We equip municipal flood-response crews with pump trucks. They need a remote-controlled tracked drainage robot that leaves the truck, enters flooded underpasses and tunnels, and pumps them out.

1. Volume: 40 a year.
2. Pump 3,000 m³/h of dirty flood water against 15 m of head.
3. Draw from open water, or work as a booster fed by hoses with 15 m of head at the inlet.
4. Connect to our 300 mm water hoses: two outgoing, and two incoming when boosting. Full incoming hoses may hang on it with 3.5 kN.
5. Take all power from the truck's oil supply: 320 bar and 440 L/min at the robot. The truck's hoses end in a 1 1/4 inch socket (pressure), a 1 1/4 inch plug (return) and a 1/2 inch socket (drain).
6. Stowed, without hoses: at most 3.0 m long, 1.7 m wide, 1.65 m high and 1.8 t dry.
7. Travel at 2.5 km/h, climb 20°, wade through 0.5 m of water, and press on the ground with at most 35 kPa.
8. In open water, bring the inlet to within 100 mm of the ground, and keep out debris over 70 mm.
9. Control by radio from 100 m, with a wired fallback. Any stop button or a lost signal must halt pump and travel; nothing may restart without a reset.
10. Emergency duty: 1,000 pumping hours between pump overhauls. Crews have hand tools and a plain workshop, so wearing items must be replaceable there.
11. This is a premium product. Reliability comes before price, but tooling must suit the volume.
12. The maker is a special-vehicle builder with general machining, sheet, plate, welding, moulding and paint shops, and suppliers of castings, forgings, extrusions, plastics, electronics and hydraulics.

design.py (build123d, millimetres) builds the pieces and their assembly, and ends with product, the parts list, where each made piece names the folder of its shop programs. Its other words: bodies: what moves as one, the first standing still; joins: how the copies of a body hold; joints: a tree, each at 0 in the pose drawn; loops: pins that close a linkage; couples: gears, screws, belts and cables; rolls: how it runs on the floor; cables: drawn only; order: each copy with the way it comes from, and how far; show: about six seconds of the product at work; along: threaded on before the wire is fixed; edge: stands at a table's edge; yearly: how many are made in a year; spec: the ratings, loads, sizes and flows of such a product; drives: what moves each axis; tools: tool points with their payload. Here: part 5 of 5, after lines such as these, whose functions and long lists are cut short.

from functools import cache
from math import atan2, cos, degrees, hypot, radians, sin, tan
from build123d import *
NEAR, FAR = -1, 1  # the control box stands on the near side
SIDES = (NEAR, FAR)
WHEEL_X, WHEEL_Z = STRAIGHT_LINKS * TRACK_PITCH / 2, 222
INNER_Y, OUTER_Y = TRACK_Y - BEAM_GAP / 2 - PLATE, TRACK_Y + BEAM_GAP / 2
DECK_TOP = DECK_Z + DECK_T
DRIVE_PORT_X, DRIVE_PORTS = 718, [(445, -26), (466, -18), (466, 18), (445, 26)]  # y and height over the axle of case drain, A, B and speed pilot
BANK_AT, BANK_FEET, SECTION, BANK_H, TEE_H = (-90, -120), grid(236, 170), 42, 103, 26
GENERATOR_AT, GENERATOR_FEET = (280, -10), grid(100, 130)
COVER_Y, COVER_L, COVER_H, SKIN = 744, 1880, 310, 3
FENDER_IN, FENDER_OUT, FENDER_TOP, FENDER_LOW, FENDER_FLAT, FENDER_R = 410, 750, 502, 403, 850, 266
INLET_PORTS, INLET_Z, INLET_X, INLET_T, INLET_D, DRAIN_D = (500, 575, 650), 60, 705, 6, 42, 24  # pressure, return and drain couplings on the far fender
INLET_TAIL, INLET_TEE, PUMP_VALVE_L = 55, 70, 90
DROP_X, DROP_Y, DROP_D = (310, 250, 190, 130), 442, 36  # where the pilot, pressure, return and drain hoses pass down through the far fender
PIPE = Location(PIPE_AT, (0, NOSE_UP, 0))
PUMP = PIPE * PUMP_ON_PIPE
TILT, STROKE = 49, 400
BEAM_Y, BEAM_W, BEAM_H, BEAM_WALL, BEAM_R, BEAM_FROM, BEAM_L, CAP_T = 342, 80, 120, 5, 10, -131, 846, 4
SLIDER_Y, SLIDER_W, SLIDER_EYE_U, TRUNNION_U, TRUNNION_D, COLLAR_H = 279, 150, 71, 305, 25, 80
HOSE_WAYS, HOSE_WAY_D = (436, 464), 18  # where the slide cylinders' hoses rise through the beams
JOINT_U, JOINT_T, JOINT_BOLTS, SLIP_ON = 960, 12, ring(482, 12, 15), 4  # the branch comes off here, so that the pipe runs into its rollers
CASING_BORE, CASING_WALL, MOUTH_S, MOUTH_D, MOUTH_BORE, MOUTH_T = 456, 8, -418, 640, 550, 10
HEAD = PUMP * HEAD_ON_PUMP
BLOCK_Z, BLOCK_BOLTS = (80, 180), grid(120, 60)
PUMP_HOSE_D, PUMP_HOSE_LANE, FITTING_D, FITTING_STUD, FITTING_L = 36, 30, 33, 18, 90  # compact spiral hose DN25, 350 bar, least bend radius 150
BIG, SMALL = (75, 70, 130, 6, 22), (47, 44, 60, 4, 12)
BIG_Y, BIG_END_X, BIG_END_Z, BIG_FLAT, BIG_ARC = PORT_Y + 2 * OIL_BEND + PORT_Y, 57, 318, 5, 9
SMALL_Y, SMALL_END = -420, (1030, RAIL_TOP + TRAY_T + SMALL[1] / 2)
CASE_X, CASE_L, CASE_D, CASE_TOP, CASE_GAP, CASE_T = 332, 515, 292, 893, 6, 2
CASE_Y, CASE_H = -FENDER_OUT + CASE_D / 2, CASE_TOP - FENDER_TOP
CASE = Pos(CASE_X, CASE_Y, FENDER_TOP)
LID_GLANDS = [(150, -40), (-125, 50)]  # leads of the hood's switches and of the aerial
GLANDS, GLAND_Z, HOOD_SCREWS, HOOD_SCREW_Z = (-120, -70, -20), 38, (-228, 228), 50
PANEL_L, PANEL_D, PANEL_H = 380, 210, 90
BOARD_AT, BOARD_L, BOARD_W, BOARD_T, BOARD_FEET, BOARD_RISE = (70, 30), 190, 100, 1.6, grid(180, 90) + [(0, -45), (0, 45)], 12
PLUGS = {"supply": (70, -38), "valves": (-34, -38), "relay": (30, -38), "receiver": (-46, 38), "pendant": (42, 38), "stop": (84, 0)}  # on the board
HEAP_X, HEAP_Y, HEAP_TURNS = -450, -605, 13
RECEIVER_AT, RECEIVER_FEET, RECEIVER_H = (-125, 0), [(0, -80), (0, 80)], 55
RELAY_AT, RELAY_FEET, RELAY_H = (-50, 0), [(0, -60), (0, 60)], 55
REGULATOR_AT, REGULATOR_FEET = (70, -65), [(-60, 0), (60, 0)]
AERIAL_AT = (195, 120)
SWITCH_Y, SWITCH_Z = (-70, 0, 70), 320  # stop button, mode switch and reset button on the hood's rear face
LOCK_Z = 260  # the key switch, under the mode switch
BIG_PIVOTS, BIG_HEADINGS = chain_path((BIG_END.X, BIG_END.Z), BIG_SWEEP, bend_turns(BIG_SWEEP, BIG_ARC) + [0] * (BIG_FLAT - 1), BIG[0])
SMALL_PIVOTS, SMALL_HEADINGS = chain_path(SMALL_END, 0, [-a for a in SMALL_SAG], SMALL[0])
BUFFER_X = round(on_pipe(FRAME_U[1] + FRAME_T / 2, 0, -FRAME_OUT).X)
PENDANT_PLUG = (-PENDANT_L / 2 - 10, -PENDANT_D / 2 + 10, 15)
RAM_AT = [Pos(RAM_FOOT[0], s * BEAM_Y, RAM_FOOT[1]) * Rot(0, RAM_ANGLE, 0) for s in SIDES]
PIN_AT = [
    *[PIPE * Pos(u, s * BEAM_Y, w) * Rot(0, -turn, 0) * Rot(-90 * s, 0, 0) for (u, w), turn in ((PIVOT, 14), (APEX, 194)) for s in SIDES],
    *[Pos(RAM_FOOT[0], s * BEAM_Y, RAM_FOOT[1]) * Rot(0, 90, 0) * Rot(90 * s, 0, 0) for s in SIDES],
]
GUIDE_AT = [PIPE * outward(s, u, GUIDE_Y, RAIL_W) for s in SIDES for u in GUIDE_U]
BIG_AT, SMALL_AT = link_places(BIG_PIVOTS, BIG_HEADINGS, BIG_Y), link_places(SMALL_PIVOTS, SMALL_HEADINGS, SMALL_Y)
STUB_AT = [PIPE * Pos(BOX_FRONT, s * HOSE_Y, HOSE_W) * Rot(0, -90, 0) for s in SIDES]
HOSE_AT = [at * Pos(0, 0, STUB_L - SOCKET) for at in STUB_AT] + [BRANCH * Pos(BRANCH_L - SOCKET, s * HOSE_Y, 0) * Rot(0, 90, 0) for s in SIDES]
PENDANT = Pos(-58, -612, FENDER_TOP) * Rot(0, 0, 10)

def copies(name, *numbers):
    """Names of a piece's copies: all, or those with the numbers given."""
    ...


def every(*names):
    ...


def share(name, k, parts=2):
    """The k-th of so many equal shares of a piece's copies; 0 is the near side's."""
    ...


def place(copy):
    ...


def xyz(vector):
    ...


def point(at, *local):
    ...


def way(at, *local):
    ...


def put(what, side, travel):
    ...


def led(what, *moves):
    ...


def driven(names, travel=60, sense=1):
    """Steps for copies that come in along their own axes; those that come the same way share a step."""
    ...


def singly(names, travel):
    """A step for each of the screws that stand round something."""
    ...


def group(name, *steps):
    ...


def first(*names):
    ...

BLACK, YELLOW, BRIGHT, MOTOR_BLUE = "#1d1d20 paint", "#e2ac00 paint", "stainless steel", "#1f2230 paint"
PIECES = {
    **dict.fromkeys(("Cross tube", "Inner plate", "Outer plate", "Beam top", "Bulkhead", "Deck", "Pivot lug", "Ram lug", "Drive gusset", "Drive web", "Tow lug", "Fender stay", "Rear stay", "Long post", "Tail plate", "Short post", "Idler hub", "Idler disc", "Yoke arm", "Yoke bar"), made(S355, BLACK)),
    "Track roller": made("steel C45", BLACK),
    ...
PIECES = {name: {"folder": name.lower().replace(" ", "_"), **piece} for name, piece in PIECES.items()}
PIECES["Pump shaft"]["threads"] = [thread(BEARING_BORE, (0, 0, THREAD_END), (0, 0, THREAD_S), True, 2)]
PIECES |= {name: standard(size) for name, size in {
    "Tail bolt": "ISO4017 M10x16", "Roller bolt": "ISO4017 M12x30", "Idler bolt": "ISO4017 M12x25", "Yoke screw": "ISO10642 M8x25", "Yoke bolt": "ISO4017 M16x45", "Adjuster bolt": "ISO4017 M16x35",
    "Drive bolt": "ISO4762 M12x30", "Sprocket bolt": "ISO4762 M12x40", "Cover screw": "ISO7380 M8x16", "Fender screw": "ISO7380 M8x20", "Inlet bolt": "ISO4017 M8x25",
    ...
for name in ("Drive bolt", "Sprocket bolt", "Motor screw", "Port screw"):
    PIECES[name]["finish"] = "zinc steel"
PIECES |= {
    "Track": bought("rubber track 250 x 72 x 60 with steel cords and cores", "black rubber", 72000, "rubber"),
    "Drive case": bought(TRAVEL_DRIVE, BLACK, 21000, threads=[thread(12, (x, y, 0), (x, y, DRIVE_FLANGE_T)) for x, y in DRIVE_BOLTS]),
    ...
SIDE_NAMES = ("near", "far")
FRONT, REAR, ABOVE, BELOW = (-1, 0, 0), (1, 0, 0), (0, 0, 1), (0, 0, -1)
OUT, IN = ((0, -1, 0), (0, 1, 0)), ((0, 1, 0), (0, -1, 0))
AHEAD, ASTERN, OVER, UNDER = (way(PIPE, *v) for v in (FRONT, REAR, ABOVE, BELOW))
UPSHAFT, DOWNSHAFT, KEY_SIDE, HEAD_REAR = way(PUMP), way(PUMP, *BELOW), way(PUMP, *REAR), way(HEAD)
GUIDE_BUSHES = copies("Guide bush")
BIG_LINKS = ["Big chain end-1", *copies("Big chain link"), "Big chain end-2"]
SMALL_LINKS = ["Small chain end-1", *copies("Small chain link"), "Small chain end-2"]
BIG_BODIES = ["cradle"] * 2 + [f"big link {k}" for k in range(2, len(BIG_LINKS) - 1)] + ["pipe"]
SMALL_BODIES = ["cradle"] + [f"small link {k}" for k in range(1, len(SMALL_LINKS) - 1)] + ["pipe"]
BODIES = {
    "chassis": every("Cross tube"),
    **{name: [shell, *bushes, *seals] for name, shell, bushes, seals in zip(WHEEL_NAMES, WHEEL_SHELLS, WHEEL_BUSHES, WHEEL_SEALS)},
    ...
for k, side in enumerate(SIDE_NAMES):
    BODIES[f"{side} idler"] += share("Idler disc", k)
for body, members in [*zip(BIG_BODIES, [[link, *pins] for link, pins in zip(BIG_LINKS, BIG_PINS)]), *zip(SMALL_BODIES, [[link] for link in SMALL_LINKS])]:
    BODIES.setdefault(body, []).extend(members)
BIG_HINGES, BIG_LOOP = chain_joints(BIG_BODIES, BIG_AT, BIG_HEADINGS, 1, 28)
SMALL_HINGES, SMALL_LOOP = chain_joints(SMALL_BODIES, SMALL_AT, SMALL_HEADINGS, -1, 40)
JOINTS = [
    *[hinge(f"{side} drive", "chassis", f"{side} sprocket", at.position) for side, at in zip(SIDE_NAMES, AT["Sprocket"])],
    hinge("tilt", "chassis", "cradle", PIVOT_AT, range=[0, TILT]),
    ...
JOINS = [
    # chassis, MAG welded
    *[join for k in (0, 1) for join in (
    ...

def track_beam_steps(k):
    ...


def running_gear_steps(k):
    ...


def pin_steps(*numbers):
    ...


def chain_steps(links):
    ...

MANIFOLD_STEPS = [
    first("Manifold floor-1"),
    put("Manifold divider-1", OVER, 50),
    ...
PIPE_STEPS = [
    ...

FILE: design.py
    *singly(copies("Casing bolt"), 50),
    put("Inlet grid-1", DOWNSHAFT, 40),
    *driven(copies("Grid screw"), 30),
    group("drive shaft", first("Drive shaft-1"), put(every("Steady inner ring", "Steady outer ring"), DOWNSHAFT, 260), put("Neck seal-1", UPSHAFT, 200), put(copies("Key", 2, 3), KEY_SIDE, 20), put("Shaft coupling-1", UPSHAFT, 100), put("Coupling screw-2", KEY_SIDE, 35)),
    put("@drive shaft", UPSHAFT, 600),
    group("motor", first("Motor case-1", "Motor shaft-1"), put("Key-4", KEY_SIDE, 20), *driven(copies("Lifting eye"))),
    put("@motor", UPSHAFT, 160),
    *singly(copies("Motor screw"), 60),
    put("Head bracket-1", OUT[1], 60),
    *driven(copies("Head bolt")[:4]),
    put("Valve block-1", way(HEAD, *FRONT), 150),
    *driven(copies("Head bolt")[4:]),
    *driven(copies("Hose end"), 30),
    group("return pipe", first("Return pipe-1"), *driven(copies("Port flange", 2, 3), 30, -1)),
    put("@return pipe", HEAD_REAR, 60),
    *driven(copies("Port screw")[4:12], 50),
    group("pressure pipe", first("Pressure pipe-1"), *driven(copies("Port flange", 1, 4), 30, -1)),
    put("@pressure pipe", HEAD_REAR, 280),
    *driven(copies("Port screw")[:4] + copies("Port screw")[12:], 50),
    group("manifold", *MANIFOLD_STEPS, put("Mouth gasket-1", UPSHAFT, 30)),
    put("@manifold", DOWNSHAFT, 100),
    put("Band half-1", OUT[0], 350),
    put("Band latch-1", OUT[1], 350),
]

CRADLE_STEPS = [
    first("Rear frame-1"),
    *[step for k, side in enumerate(SIDE_NAMES) for step in (
        group(f"{side} arm", first(share("Swing arm", k)[0]), put(share("Arm web", k), OUT[k], 30), put(share("Swing arm", k)[1], OUT[k], 30)),
        group(f"{side} cradle side", first(*share("Cradle beam", k)), put(share("Beam cap", k)[0], AHEAD, 30), put(share("Beam cap", k)[1], ASTERN, 30), put(f"@{side} arm", UNDER, 50), put(share("Trunnion bracket", k), OVER, 50), put(share("Trunnion cap", k), OVER, 50)),
        put(f"@{side} cradle side", OVER, 400),
    )],
    put("Front frame-1", UNDER, 250),
    put("Big tray-1", OVER, 60),
    *[put(share("Guide pin", k), IN[k], 100) for k in (0, 1)],
    *driven(copies("Grommet"), 12),
    *[step for k, (roller, bush) in enumerate(zip(copies("Guide roller"), GUIDE_BUSHES)) for step in (group(f"guide roller {k + 1}", first(roller), *driven([bush])), put(f"@guide roller {k + 1}", way(GUIDE_AT[k], *BELOW), 50))],
    *driven(copies("Guide shim"), 30),
    *driven(copies("Guide cap"), 30),
    *driven(copies("Guide screw"), 30),
]

BOX_STEPS = [
    group("panel", first("Panel-1"), put(every("Board post", "Panel nut"), BELOW, 20)),
    group("tub", first("Tub-1"), *driven(copies("Tub nut"), 15), put(copies("Tub end"), ABOVE, 220), put("@panel", ABOVE, 220), put("Tub rim-1", ABOVE, 40), *driven(copies("Gland")[:3]), led(copies("Gland nut")[:3], (IN[1], 20), (ABOVE, 220)),
          put(every("Driver board", "Receiver", "Regulator", "Safety relay"), ABOVE, 150), *driven(every("Board screw", "Panel screw"), 150)),
    put("@tub", ABOVE, 100),
    *driven(copies("Tub screw"), 230),
    group("lid", first("Tub lid-1"), *driven(copies("Gland")[3:]), *driven(copies("Gland nut")[3:], 15)),
    put("Lid gasket-1", ABOVE, 40),
    put("@lid", ABOVE, 40),
    *driven(copies("Lid screw"), 20),
    group("hood", first("Hood wall-1"), *driven(copies("Name nut"), 15), put("Hood top-1", ABOVE, 400), *driven(every("Aerial", "Stop button", "Mode switch", "Reset button", "Key switch", "Name plate")), *driven(every("Aerial nut", "Stop nut", "Name screw"))),
    put("@hood", ABOVE, 260),
    led("Hood screw-1", (IN[0], 15), (ABOVE, 400)),
    *singly(copies("Hood screw")[1:], 15),
]

ORDER = [
    first(*copies("Cross tube")),
    *track_beam_steps(0),
    *track_beam_steps(1),
    put(every("Deck", "Ram lug"), ABOVE, 100),
    put(copies("Pivot lug"), FRONT, 150),
    *driven(copies("Pivot bush"), 30),
    *running_gear_steps(0),
    *running_gear_steps(1),
    put(every("Valve bank", "Generator", "Buffer"), ABOVE, 150),
    *driven(copies("Deck bolt"), 120),
    *driven(copies("Buffer nut"), 30),
    group("pipe", *PIPE_STEPS),
    group("branch", first("Branch-1"), put("Spool-1", AHEAD, 60), put("Spool flange-1", AHEAD, 40), *driven(copies("Hose coupling", 3, 4))),
    group("cradle", *CRADLE_STEPS,
          *[step for k in (0, 1) for step in (led(share("Slider barrel", k) + share("Slider rod", k), (UNDER, 30), (IN[k], 120)), led(share("Trunnion shelf", k), (UNDER, 13), (IN[k], 120)))],
          *driven(copies("Shelf bolt")), put("@pipe", AHEAD, 1500), *driven(copies("Lug pin"), 45, -1), *driven(copies("Lug washer")), *driven(copies("Lug screw")),
          put("Spool gasket-1", ASTERN, 150), put("@branch", ASTERN, 200), *[led(screw, (AHEAD, 30), (way(PIPE, 0, -0.5 * (100 < w < 200 and y > 0), w / abs(w)), 120)) for screw, (y, w) in zip(copies("Spool screw"), JOINT_BOLTS)],
          put("Chain carrier-1", OVER, 40), *driven(copies("Carrier washer")), *driven(copies("Carrier screw"))),
    *[put(share("Ram barrel", k) + share("Ram rod", k), way(RAM_AT[k]), 200) for k in (0, 1)],
    *pin_steps(5, 6),
    put("@cradle", ABOVE, 500),
    put(copies("Pivot shim"), FRONT, 90),
    *pin_steps(1, 2, 3, 4),
    *[step for k, (side, top) in enumerate(zip(SIDE_NAMES, every("Near fender", "Far fender"))) for step in (
        group(f"{side} fender", first(top), *driven(copies("Fender nut") * (k == 0), 15), put(share("Skirt", k)[0], IN[k], 30), put(share("Skirt", k)[1], OUT[k], 30)),
        put(f"@{side} fender", ABOVE, 120),
        put(share("Side cover", k), OUT[k], 40),
    )],
    *driven(every("Fender screw", "Cover screw")),
    *driven(copies("Fender grommet"), 12),
    put("Inlet bracket-1", ABOVE, 60),
    *driven(copies("Inlet bolt")),
    group("pump valve", first("Oil coupling-1"), *driven(copies("Pump valve"), 30, -1)),
    put("@pump valve", FRONT, 100),
    *driven(every("Return coupling", "Drain coupling"), 100, -1),
    *driven(every("Coupling nut", "Drain nut"), 100),
    *driven(copies("Return socket"), 40),
    put("Small tray-1", OUT[0], 60),
    *driven(copies("Tray screw")),
    *BOX_STEPS,
    *chain_steps(BIG_LINKS),
    *driven(copies("Chain pivot"), 20),
    *chain_steps(SMALL_LINKS),
    *[led(screw, (UNDER, 14), (OUT[0], 110), (OVER, 100)) for screw in copies("Chain screw", 2, 1)],
    *singly(copies("Chain screw")[2:], 16),
    *singly(copies("Long chain screw"), 20),
    *[step for hose, band in zip(copies("Hose"), copies("Hose band")) for step in (group(hose, first(hose), *driven([band], 100, -1)), put(f"@{hose}", way(place(hose)), 100))],
    put(every("Transmitter base", "Transmitter top", "Transmitter guard"), ABOVE, 60),
    put(every("Pendant base", "Pendant top"), ABOVE, 200),
]


def route(radius, *corners):
    """Points of a cable that runs straight from corner to corner (body, place) and is bent round each."""
    places = [Vector(*p) for _, p in corners]
    legs = [(b - a).normalized() for a, b in zip(places, places[1:])]
    through = [[corners[0][0], xyz(places[0]), xyz(legs[0])]]
    for (body, _), p, before, after in zip(corners[1:], places[1:], legs, legs[1:]):
        reach = radius * tan(radians(before.get_angle(after)) / 2)
        for spot, heading in ((p - before * reach, before), (p + after * reach, after)):
            if (spot - Vector(*through[-1][1])).dot(heading) > 3:
                through.append([body, xyz(spot), xyz(heading)])
    return through + [[corners[-1][0], xyz(places[-1]), xyz(legs[-1])]]


def fixed(*places):
    return [("chassis", p) for p in places]


def riding(body, at, *places):
    return [(body, point(at, *p)) for p in places]


def in_chain(bodies, places, pitch, y=0, inward=0):
    return [[body, point(at, pitch / 2, inward, -y), way(at, *REAR)] for body, at in zip(bodies, places)]


def backward(through):
    return [[body, p, [-v for v in heading]] for body, p, heading in reversed(through)]


def cable(d, *runs, finish="black rubber"):
    return {"d": d, "finish": finish, "through": [p for run in runs for p in run]}


INLET_FRONT, INLET_HIGH = INLET_X - INLET_TAIL, FENDER_TOP + INLET_Z
HOSE_START_X = (INLET_FRONT - PUMP_VALVE_L, INLET_FRONT)  # of the pressure and the return hoses
GAP_Y = 396  # leads and the motor's drain hose pass here, between the cradle and the near fender
BANK_END, BANK_SIDE, FEED_Y, FEED_Z = BANK_AT[0] + 2.5 * SECTION, 45, BANK_AT[1] + 18, (254, 286, 314)
GALLERY_Z = DECK_TOP + 22  # of the drain gallery's ports, under the solenoids
BEAM_LANE_Y, BEAM_LANE_Z = INNER_Y - 18, (244, 268, 292, 314)  # each drive's hoses run along its track beam, outside the way of the outlet branch


def pump_hose(k):
    """From the pump valve or the return tee along the far fender, up in a free loop 1.6 m long that takes the tilt, and through the big chain to the motor."""
    y, lane, (u, w), low = INLET_PORTS[k], SIDES[k] * PUMP_HOSE_LANE, BIG_PIVOTS[0], INLET_HIGH - 36
    return cable(
        PUMP_HOSE_D,
        route(200, *fixed((HOSE_START_X[k], y, INLET_HIGH), (480, y, INLET_HIGH), (250, y, low), (-330, y - 55, low)), *riding("cradle", PIPE, (160, y - 80, 300), (470, BIG_Y + lane, w), (u - 45, BIG_Y + lane, w))),
        in_chain(BIG_BODIES, BIG_AT, BIG[0], lane),
        [["pipe", point(HEAD, BIG_END_X, BIG_Y + lane, BLOCK_Z[1] + FITTING_L), way(HEAD, *BELOW)]],
    )

def to_bank(x, z):
    """Corners from a hole in the far fender down, under the ram, and between buffer and generator to the bank's end."""
    between = BUFFER_X + 61
    return [(x, DROP_Y, z), (x, 270, z), (between, 110, z), (between, FEED_Y, z), (BANK_END, FEED_Y, z)]


def bank_feed(k):
    """From the tee of the pressure or the return line to the valve bank."""
    x, y, top = DROP_X[k + 1], INLET_PORTS[k], INLET_HIGH + INLET_TEE
    return cable(28, route(120, *fixed((HOSE_START_X[k], y, top), (500 - 100 * k, y, top), (x, DROP_Y, top), *to_bank(x, FEED_Z[k]))))


def bank_drain():
    """From the drain coupling to the bank's drain gallery."""
    x, y, top = DROP_X[3], INLET_PORTS[2], INLET_HIGH + 40
    return cable(20, route(80, *fixed((INLET_FRONT, y, INLET_HIGH), (450, y, INLET_HIGH), (x, y, top), (x, DROP_Y, top), *to_bank(x, FEED_Z[2]))))


def pilot_hose():
    """From the bank's proportional pilot valve to the pump valve."""
    (x, y, z), high, lane = tee(2, 1, FAR), INLET_HIGH + INLET_TEE / 2, INLET_PORTS[0] - 24
    return cable(10, route(40, *fixed((x, y, z), (x, 200, z), (x + 50, 415, z + 15), (DROP_X[0] - 60, 405, z + 15), (DROP_X[0], DROP_Y, z + 45), (DROP_X[0], DROP_Y, high - 35), (500, lane, high), (HOSE_START_X[0], lane, high))))


def drain_hose():
    """From the motor's case down the far side of the neck, along the pipe, through the small chain, round the tilt pivot and over the deck to the bank's drain gallery."""
    (u0, w0), (u1, w1), x = SMALL_PIVOTS[0], SMALL_END, BANK_AT[0] - 1.5 * SECTION
    return cable(
        16,
        route(62, *riding("pipe", PUMP, (50, 108, 800), (85, 178, 790), (85, 178, 620)), *riding("pipe", PIPE, (480, 140, 250), (560, 45, 270), (u1 + 130, 20, 270), (u1 + 130, SMALL_Y, w1), (u1 + 30, SMALL_Y, w1))),
        backward(in_chain(SMALL_BODIES, SMALL_AT, SMALL[0])),
        route(62, *riding("cradle", PIPE, (u0 + 30, SMALL_Y, w0), (u0 + 150, -GAP_Y, w0), (u0 + 150, -GAP_Y, -275), (0, -GAP_Y, -350)), *fixed((-690, -GAP_Y, 375), (-690, -GAP_Y, GALLERY_Z), (x, -GAP_Y, GALLERY_Z), (x, BANK_AT[1] - BANK_SIDE, GALLERY_Z))),
    )


def tee(section, port, side):
    return BANK_AT[0] + SECTION * section + 10 * port, BANK_AT[1] + 12 * side, DECK_TOP + BANK_H + TEE_H / 2


def drive_hose(side, line):
    """One of a travel drive's four hoses, from the bank out to the track beam and back through the drive's box."""
    section, (port_y, rise), lane = (1 - side) // 2, DRIVE_PORTS[line], BEAM_LANE_Z[line]
    gallery = (BANK_AT[0] + 1.5 * SECTION, BANK_AT[1] + side * BANK_SIDE, GALLERY_Z)
    d, (x, y, z) = [(14, gallery), (20, tee(section, -1, side)), (20, tee(section, 1, side)), (12, tee(2, -1, side))][line]
    port = (side * port_y, WHEEL_Z + rise)
    return cable(d, route(90, *fixed((x, y, z), (x, side * 230, z), (x, side * BEAM_LANE_Y, lane), (480, side * BEAM_LANE_Y, lane), (DRIVE_PORT_X - 40, *port), (DRIVE_PORT_X, *port))))


def ram_hose(k, port):
    side = SIDES[k]
    x, y, z = tee(-1, port, side)
    lane, high = side * (250 - 8 * port), z + 38 + 9 * port
    return cable(12, route(45, *fixed((x, y, z), (x, y + side * 30, z), (x, lane, high), (120, lane, high)), *riding(f"{SIDE_NAMES[k]} ram barrel", RAM_AT[k], (56, -side * (92 - 8 * port), 130 + 20 * port), (56, -side * 25, 130 + 20 * port))))


def slider_hose(k, port):
    side = SIDES[k]
    x, y, z = tee(-2, port, side)
    lane, u, w = side * (291 + 7 * port), HOSE_WAYS[port > 0], SLIDER_W + 56 - 10 * port
    return cable(12, route(42, *fixed((x, y, z), (x, lane, z), (-590, lane, z)), *riding("cradle", PIPE, (-70, lane, -265), (120, lane, -150), (250, side * BEAM_Y, -100 - 10 * port), (u, side * BEAM_Y, -100 - 10 * port), (u, side * BEAM_Y, w), (TRUNNION_U + 205, side * (SLIDER_Y + 18), w))), finish=YELLOW)


def balance_line(port):
    """A steel line over the pipe, through which the two slide cylinders share their load."""
    u, y, w = TRUNNION_U + 270 + 30 * port, SLIDER_Y - 28, SLIDER_W + 62
    return cable(10, route(45, *riding("cradle", PIPE, (u, -y, w), (u, -185, w), (u, -80, w + 90), (u, 80, w + 90), (u, 185, w), (u, y, w))), finish=BRIGHT)


def generator_hose(port):
    x, y, z = GENERATOR_AT[0] - 70, BANK_AT[1] - 27, DECK_TOP + 62 + 15 * port
    return cable(12, route(42, *fixed((BANK_END, y, z), (x, y, z), (x, GENERATOR_AT[1] - 38, z))))


PLUG_Z, LOOM_Z = PANEL_H - SKIN + BOARD_RISE + BOARD_T + 12, 172


def plug(name):
    return BOARD_AT[0] + PLUGS[name][0], BOARD_AT[1] + PLUGS[name][1], PLUG_Z


def loom(d, start, end, top=LOOM_Z):
    """A lead in the control box, from one upright plug over to another."""
    return cable(d, route(3.6 * d, *riding("chassis", CASE, start, (*start[:2], top), (*end[:2], top), end)), finish="grey plastic")


def through_gland(k, end, *outside):
    """Corners from a plug in the control box, round the panel and out through a gland."""
    x, y = GLANDS[k], -PANEL_D / 2 - 18
    return [*riding("chassis", CASE, end, (*end[:2], LOOM_Z + 15 * k), (x, y, LOOM_Z + 15 * k), (x, y, GLAND_Z), (x, -GAP_Y - CASE_Y, GLAND_Z)), *fixed(*outside)]


def heap():

    def spot(n):
        radius, lean = 112 + 16 * sin(2.1 * n), 8 + 44 * (sin(1.3 * n) * sin(radians(180 * n / HEAP_TURNS))) ** 2
        centre = Pos(HEAP_X + 120 * cos(1.7 * n) * (1 - lean / 80), HEAP_Y + 10 * sin(2.4 * n), FENDER_TOP + 14 + 2.5 * n + radius * sin(radians(lean)))
        return (centre * Rot(0, 0, 25 * sin(0.9 * n)) * Rot(lean, 0, 0) * Rot(0, 0, 90 + 360 * n) * Pos(radius, 0, 0)).position

    return [["chassis", xyz(spot(k / 6)), xyz((spot(k / 6 + 0.01) - spot(k / 6 - 0.01)).normalized())] for k in range(6 * HEAP_TURNS - 4)]


def hanging(x, width, low):
    """A loop that hangs over the near fender's edge."""
    y, top = -FENDER_OUT - 14, FENDER_TOP + 14
    return [["chassis", [x - width / 2, y + 55, top + 12], [0, -1, 0]], ["chassis", [x - width / 2, y, top - 40], [0, 0, -1]], ["chassis", [x, y, low], [1, 0, 0]], ["chassis", [x + width / 2, y, top - 40], [0, 0, 1]], ["chassis", [x + width / 2, y + 55, top + 12], [0, 1, 0]]]


def pendant_cable():
    z = FENDER_TOP + GLAND_Z
    lead = route(38, *through_gland(0, plug("pendant"), (CASE_X + GLANDS[0], -GAP_Y, z - 110), (55, -GAP_Y, z - 110), (55, -GAP_Y, z - 15), (55, -500, z - 15), (-200, -492, z - 15)))
    over = ["chassis", [-390, -655, z], [-1, 0, 0]]
    edge = ["chassis", [-164, -FENDER_OUT + 22, FENDER_TOP + 18], [0, 1, 0]]
    end = ["chassis", point(PENDANT, *PENDANT_PLUG), way(PENDANT, 0, 1, 0)]
    return cable(10, lead, heap(), hanging(-425, 170, 378), [over], hanging(-305, 270, 415)[:-1], [edge, end])


def hood_lead(d, k, start, *corners):
    """From the watertight room up through a gland in its lid, and on in a loop that lets the hood be lifted off."""
    x, y = LID_GLANDS[k]
    inside = [start] if start[:2] == (x, y) else [start, (*start[:2], LOOM_Z - 15), (x, y, LOOM_Z - 15)]
    return cable(d, route(3.6 * d, *riding("chassis", CASE, *inside, (x, y, SWITCH_Z - 30), *corners)), finish="grey plastic")


def switch_link(side):
    """From the mode switch to the button beside it."""
    x = CASE_L / 2 - 45
    return cable(5, route(18, *riding("chassis", CASE, (x, 7 * side, SWITCH_Z), (x - 30, 14 * side, SWITCH_Z), (x - 30, SWITCH_Y[side + 1], SWITCH_Z), (x, SWITCH_Y[side + 1], SWITCH_Z))), finish="grey plastic")


def lock_link():
    """From the mode switch down to the key switch."""
    x = CASE_L / 2 - 45
    return cable(5, route(18, *riding("chassis", CASE, (x, 0, SWITCH_Z - 7), (x - 30, 0, SWITCH_Z - 14), (x - 30, 0, LOCK_Z), (x, 0, LOCK_Z))), finish="grey plastic")


# Oil comes from the truck's pressure-compensated power pack through three quick couplings that can't be mixed up:
#   pressure (320 bar at the robot, 440 L/min) on a 1 1/4 inch plug, return on a 1 1/4 inch socket, drain on a 1/2 inch plug with a 2 bar relief valve.
#   Pump motor: 0 to 390 L/min, metered by the pump valve at the inlet, through two DN25 hoses and the big chain. With the valve shut, these hoses are not under pressure.
#   Valve bank, through two DN19 hoses: 220 bar and 0 to 58 L/min through DN12 hoses to each travel drive (its brake lifts with the pressure);
#   160 bar to both rams and both slide cylinders; pilot pressure to the pump valve and to the drives' second speed; a steady 6 L/min to the generator.
#   The cases of the pump motor (through the small chain) and of both drives drain into the bank's gallery, and from there to the drain coupling.
# Rail 28 V, 15 A: hydraulic generator -> 2 x 2.5 mm2 -> regulator.
# Rail 24 V, 10 A: regulator -> J1 of the driver board -> fuse 10 A. It feeds the safety relay (J6, 0.1 A) and, through a fuse of 2 A, the receiver (J3, 0.2 A). From this fuse the mode switch (J2) also feeds
#   either the receiver's outputs or the pendant (J4), never both.
# Rail 24 V switched, 4.8 A with six coils on: behind the safety relay's two contacts. Its two stop loops always run through the stop buttons of the hood (J2) and the pendant (J4),
#   and through the receiver's stop contacts. They pass the receiver by only with the pendant chosen and the key switch turned. After a stop, a lost radio link or a change of station it stays off until the reset button is pressed and let go,
#   and the station gives no command until all its controls have been at zero.
#   Ten coils of 0.8 A (near and far drive ahead and astern, tilt up and down, slide out and in, pump, second speed), on the station's ramped PWM:
#   MOSFETs Q1 to Q10 -> J5 -> 12 x 1 mm2 -> valve bank. Without this rail the spools centre, the pump valve shuts and the brakes set.
# There are no encoders: the operator places the robot by eye, at creeping speed.
CABLES = [
    *[pump_hose(k) for k in (0, 1)],
    pilot_hose(),
    drain_hose(),
    *[bank_feed(k) for k in (0, 1)],
    bank_drain(),
    *[drive_hose(side, line) for side in SIDES for line in range(len(DRIVE_PORTS))],
    *[hose(k, port) for hose in (ram_hose, slider_hose) for k in (0, 1) for port in SIDES],
    *[line(port) for line in (balance_line, generator_hose) for port in SIDES],
    pendant_cable(),
    cable(10, route(38, *through_gland(1, (REGULATOR_AT[0] - 30, REGULATOR_AT[1], PANEL_H + 35), (CASE_X + GLANDS[1], -GAP_Y, DECK_TOP + 16), (CASE_X + GLANDS[1], -200, DECK_TOP + 16), (GENERATOR_AT[0], GENERATOR_AT[1] - 100, DECK_TOP + 62), (GENERATOR_AT[0], GENERATOR_AT[1] - 52, DECK_TOP + 62)))),
    cable(11, route(38, *through_gland(2, plug("valves"), (CASE_X + GLANDS[2], -GAP_Y, DECK_TOP + 30), (CASE_X + GLANDS[2], -285, DECK_TOP + 30), (BANK_AT[0] + 2 * SECTION, -285, DECK_TOP + 62), (BANK_AT[0] + 2 * SECTION, BANK_AT[1] - 103, DECK_TOP + 62)))),
    loom(7, (REGULATOR_AT[0] + 35, REGULATOR_AT[1], PANEL_H + 35), plug("supply"), LOOM_Z - 15),
    loom(8, (*RECEIVER_AT, PANEL_H + RECEIVER_H), plug("receiver"), LOOM_Z + 30),
    loom(8, (RELAY_AT[0], 30, PANEL_H + RELAY_H), plug("relay"), LOOM_Z + 15),
    hood_lead(8, 0, plug("stop"), (-60, LID_GLANDS[0][1], SWITCH_Z - 30), (-60, 20, SWITCH_Z + 20), (120, 0, SWITCH_Z), (CASE_L / 2 - 45, 0, SWITCH_Z)),
    *[switch_link(side) for side in SIDES],
    lock_link(),
    hood_lead(6, 1, (*LID_GLANDS[1], PANEL_H + RECEIVER_H), (-215, LID_GLANDS[1][1], SWITCH_Z - 30), (-215, AERIAL_AT[1], SWITCH_Z - 30), (*AERIAL_AT, SWITCH_Z - 30), (*AERIAL_AT, CASE_H - 14)),
]

product = {
    "name": "Tracked flood drainage robot",
    "yearly": 40,
    "pieces": PIECES,
    "bodies": BODIES,
    "joins": JOINS,
    "joints": JOINTS,
    "loops": [*[{"between": [f"{side} ram rod", "cradle"], "at": xyz(at.position), "axis": [0, 1, 0]} for side, at in zip(SIDE_NAMES, PIN_AT[2:4])], BIG_LOOP, SMALL_LOOP],
    "couples": [{"follows": f"{side} idler", "drive": f"{side} drive", "between": share("Idler disc", k) + share("Sprocket", k), "belt": f"Track-{k + 1}"} for k, side in enumerate(SIDE_NAMES)],
    "rolls": {"along": [-1, 0, 0], "wheels": [[f"{side} drive", f"Sprocket-{k + 1}"] for k, side in enumerate(SIDE_NAMES)]},
    "drives": [
        *[{"joint": f"{side} drive", "by": share("Drive case", k) + share("Drive hub", k), "rated": 2400, "peak": 4700, "speed": 260, "brake": True} for k, side in enumerate(SIDE_NAMES)],
        {"joint": "tilt", "by": ["Ram barrel-1", "Ram rod-1"], "rated": 15000, "peak": 22000, "speed": 5, "brake": True},  # both rams at 160 bar on an arm of 0.22 m
        {"joint": "slide", "by": ["Slider barrel-1", "Slider rod-1"], "rated": 30000, "peak": 43000, "speed": 60, "brake": True},  # both cylinders, drawing in
        {"joint": "impeller", "by": ["Motor case-1", "Motor shaft-1"], "rated": 1050, "peak": 1130, "speed": 9000},  # 250 cm3 at 300 bar
    ],
    "tools": [{"on": "Casing-1", "at": point(PUMP, 0, 0, MOUTH_S), "payload_kg": 350}],
    "cables": CABLES,
    "order": ORDER,
    "show": [
        {"move": {"roll": -600}, "seconds": 1},
        {"move": {"roll": 0, "slide": STROKE}, "seconds": 1.5},
        {"move": {"tilt": 28}, "seconds": 1.5},
        {"move": {"impeller": 2160}, "seconds": 1, "steady": True},
        {"move": {"tilt": 0}, "seconds": 1},
        {"move": {"slide": 0}, "seconds": 1},
    ],
    "edge": [-1, 0, 860],
    "spec": {
        "grams": 1570000,
        "volts": 24,
        "flows": [{"of": "water", "bar": 3, "in": point(STUB_AT[0], 0, 0, 20), "out": point(HOSE_AT[2], 0, 0, 20), "bore": 60}],  # 15 m of head on 15 m at the inlet
        "loads": [{"joint": "impeller", "newton_metres": 1050}, {"on": "Manifold front-1", "newtons": 3500, "way": [0, 0, -1]}],  # full hoses hang on the manifold
    },
}
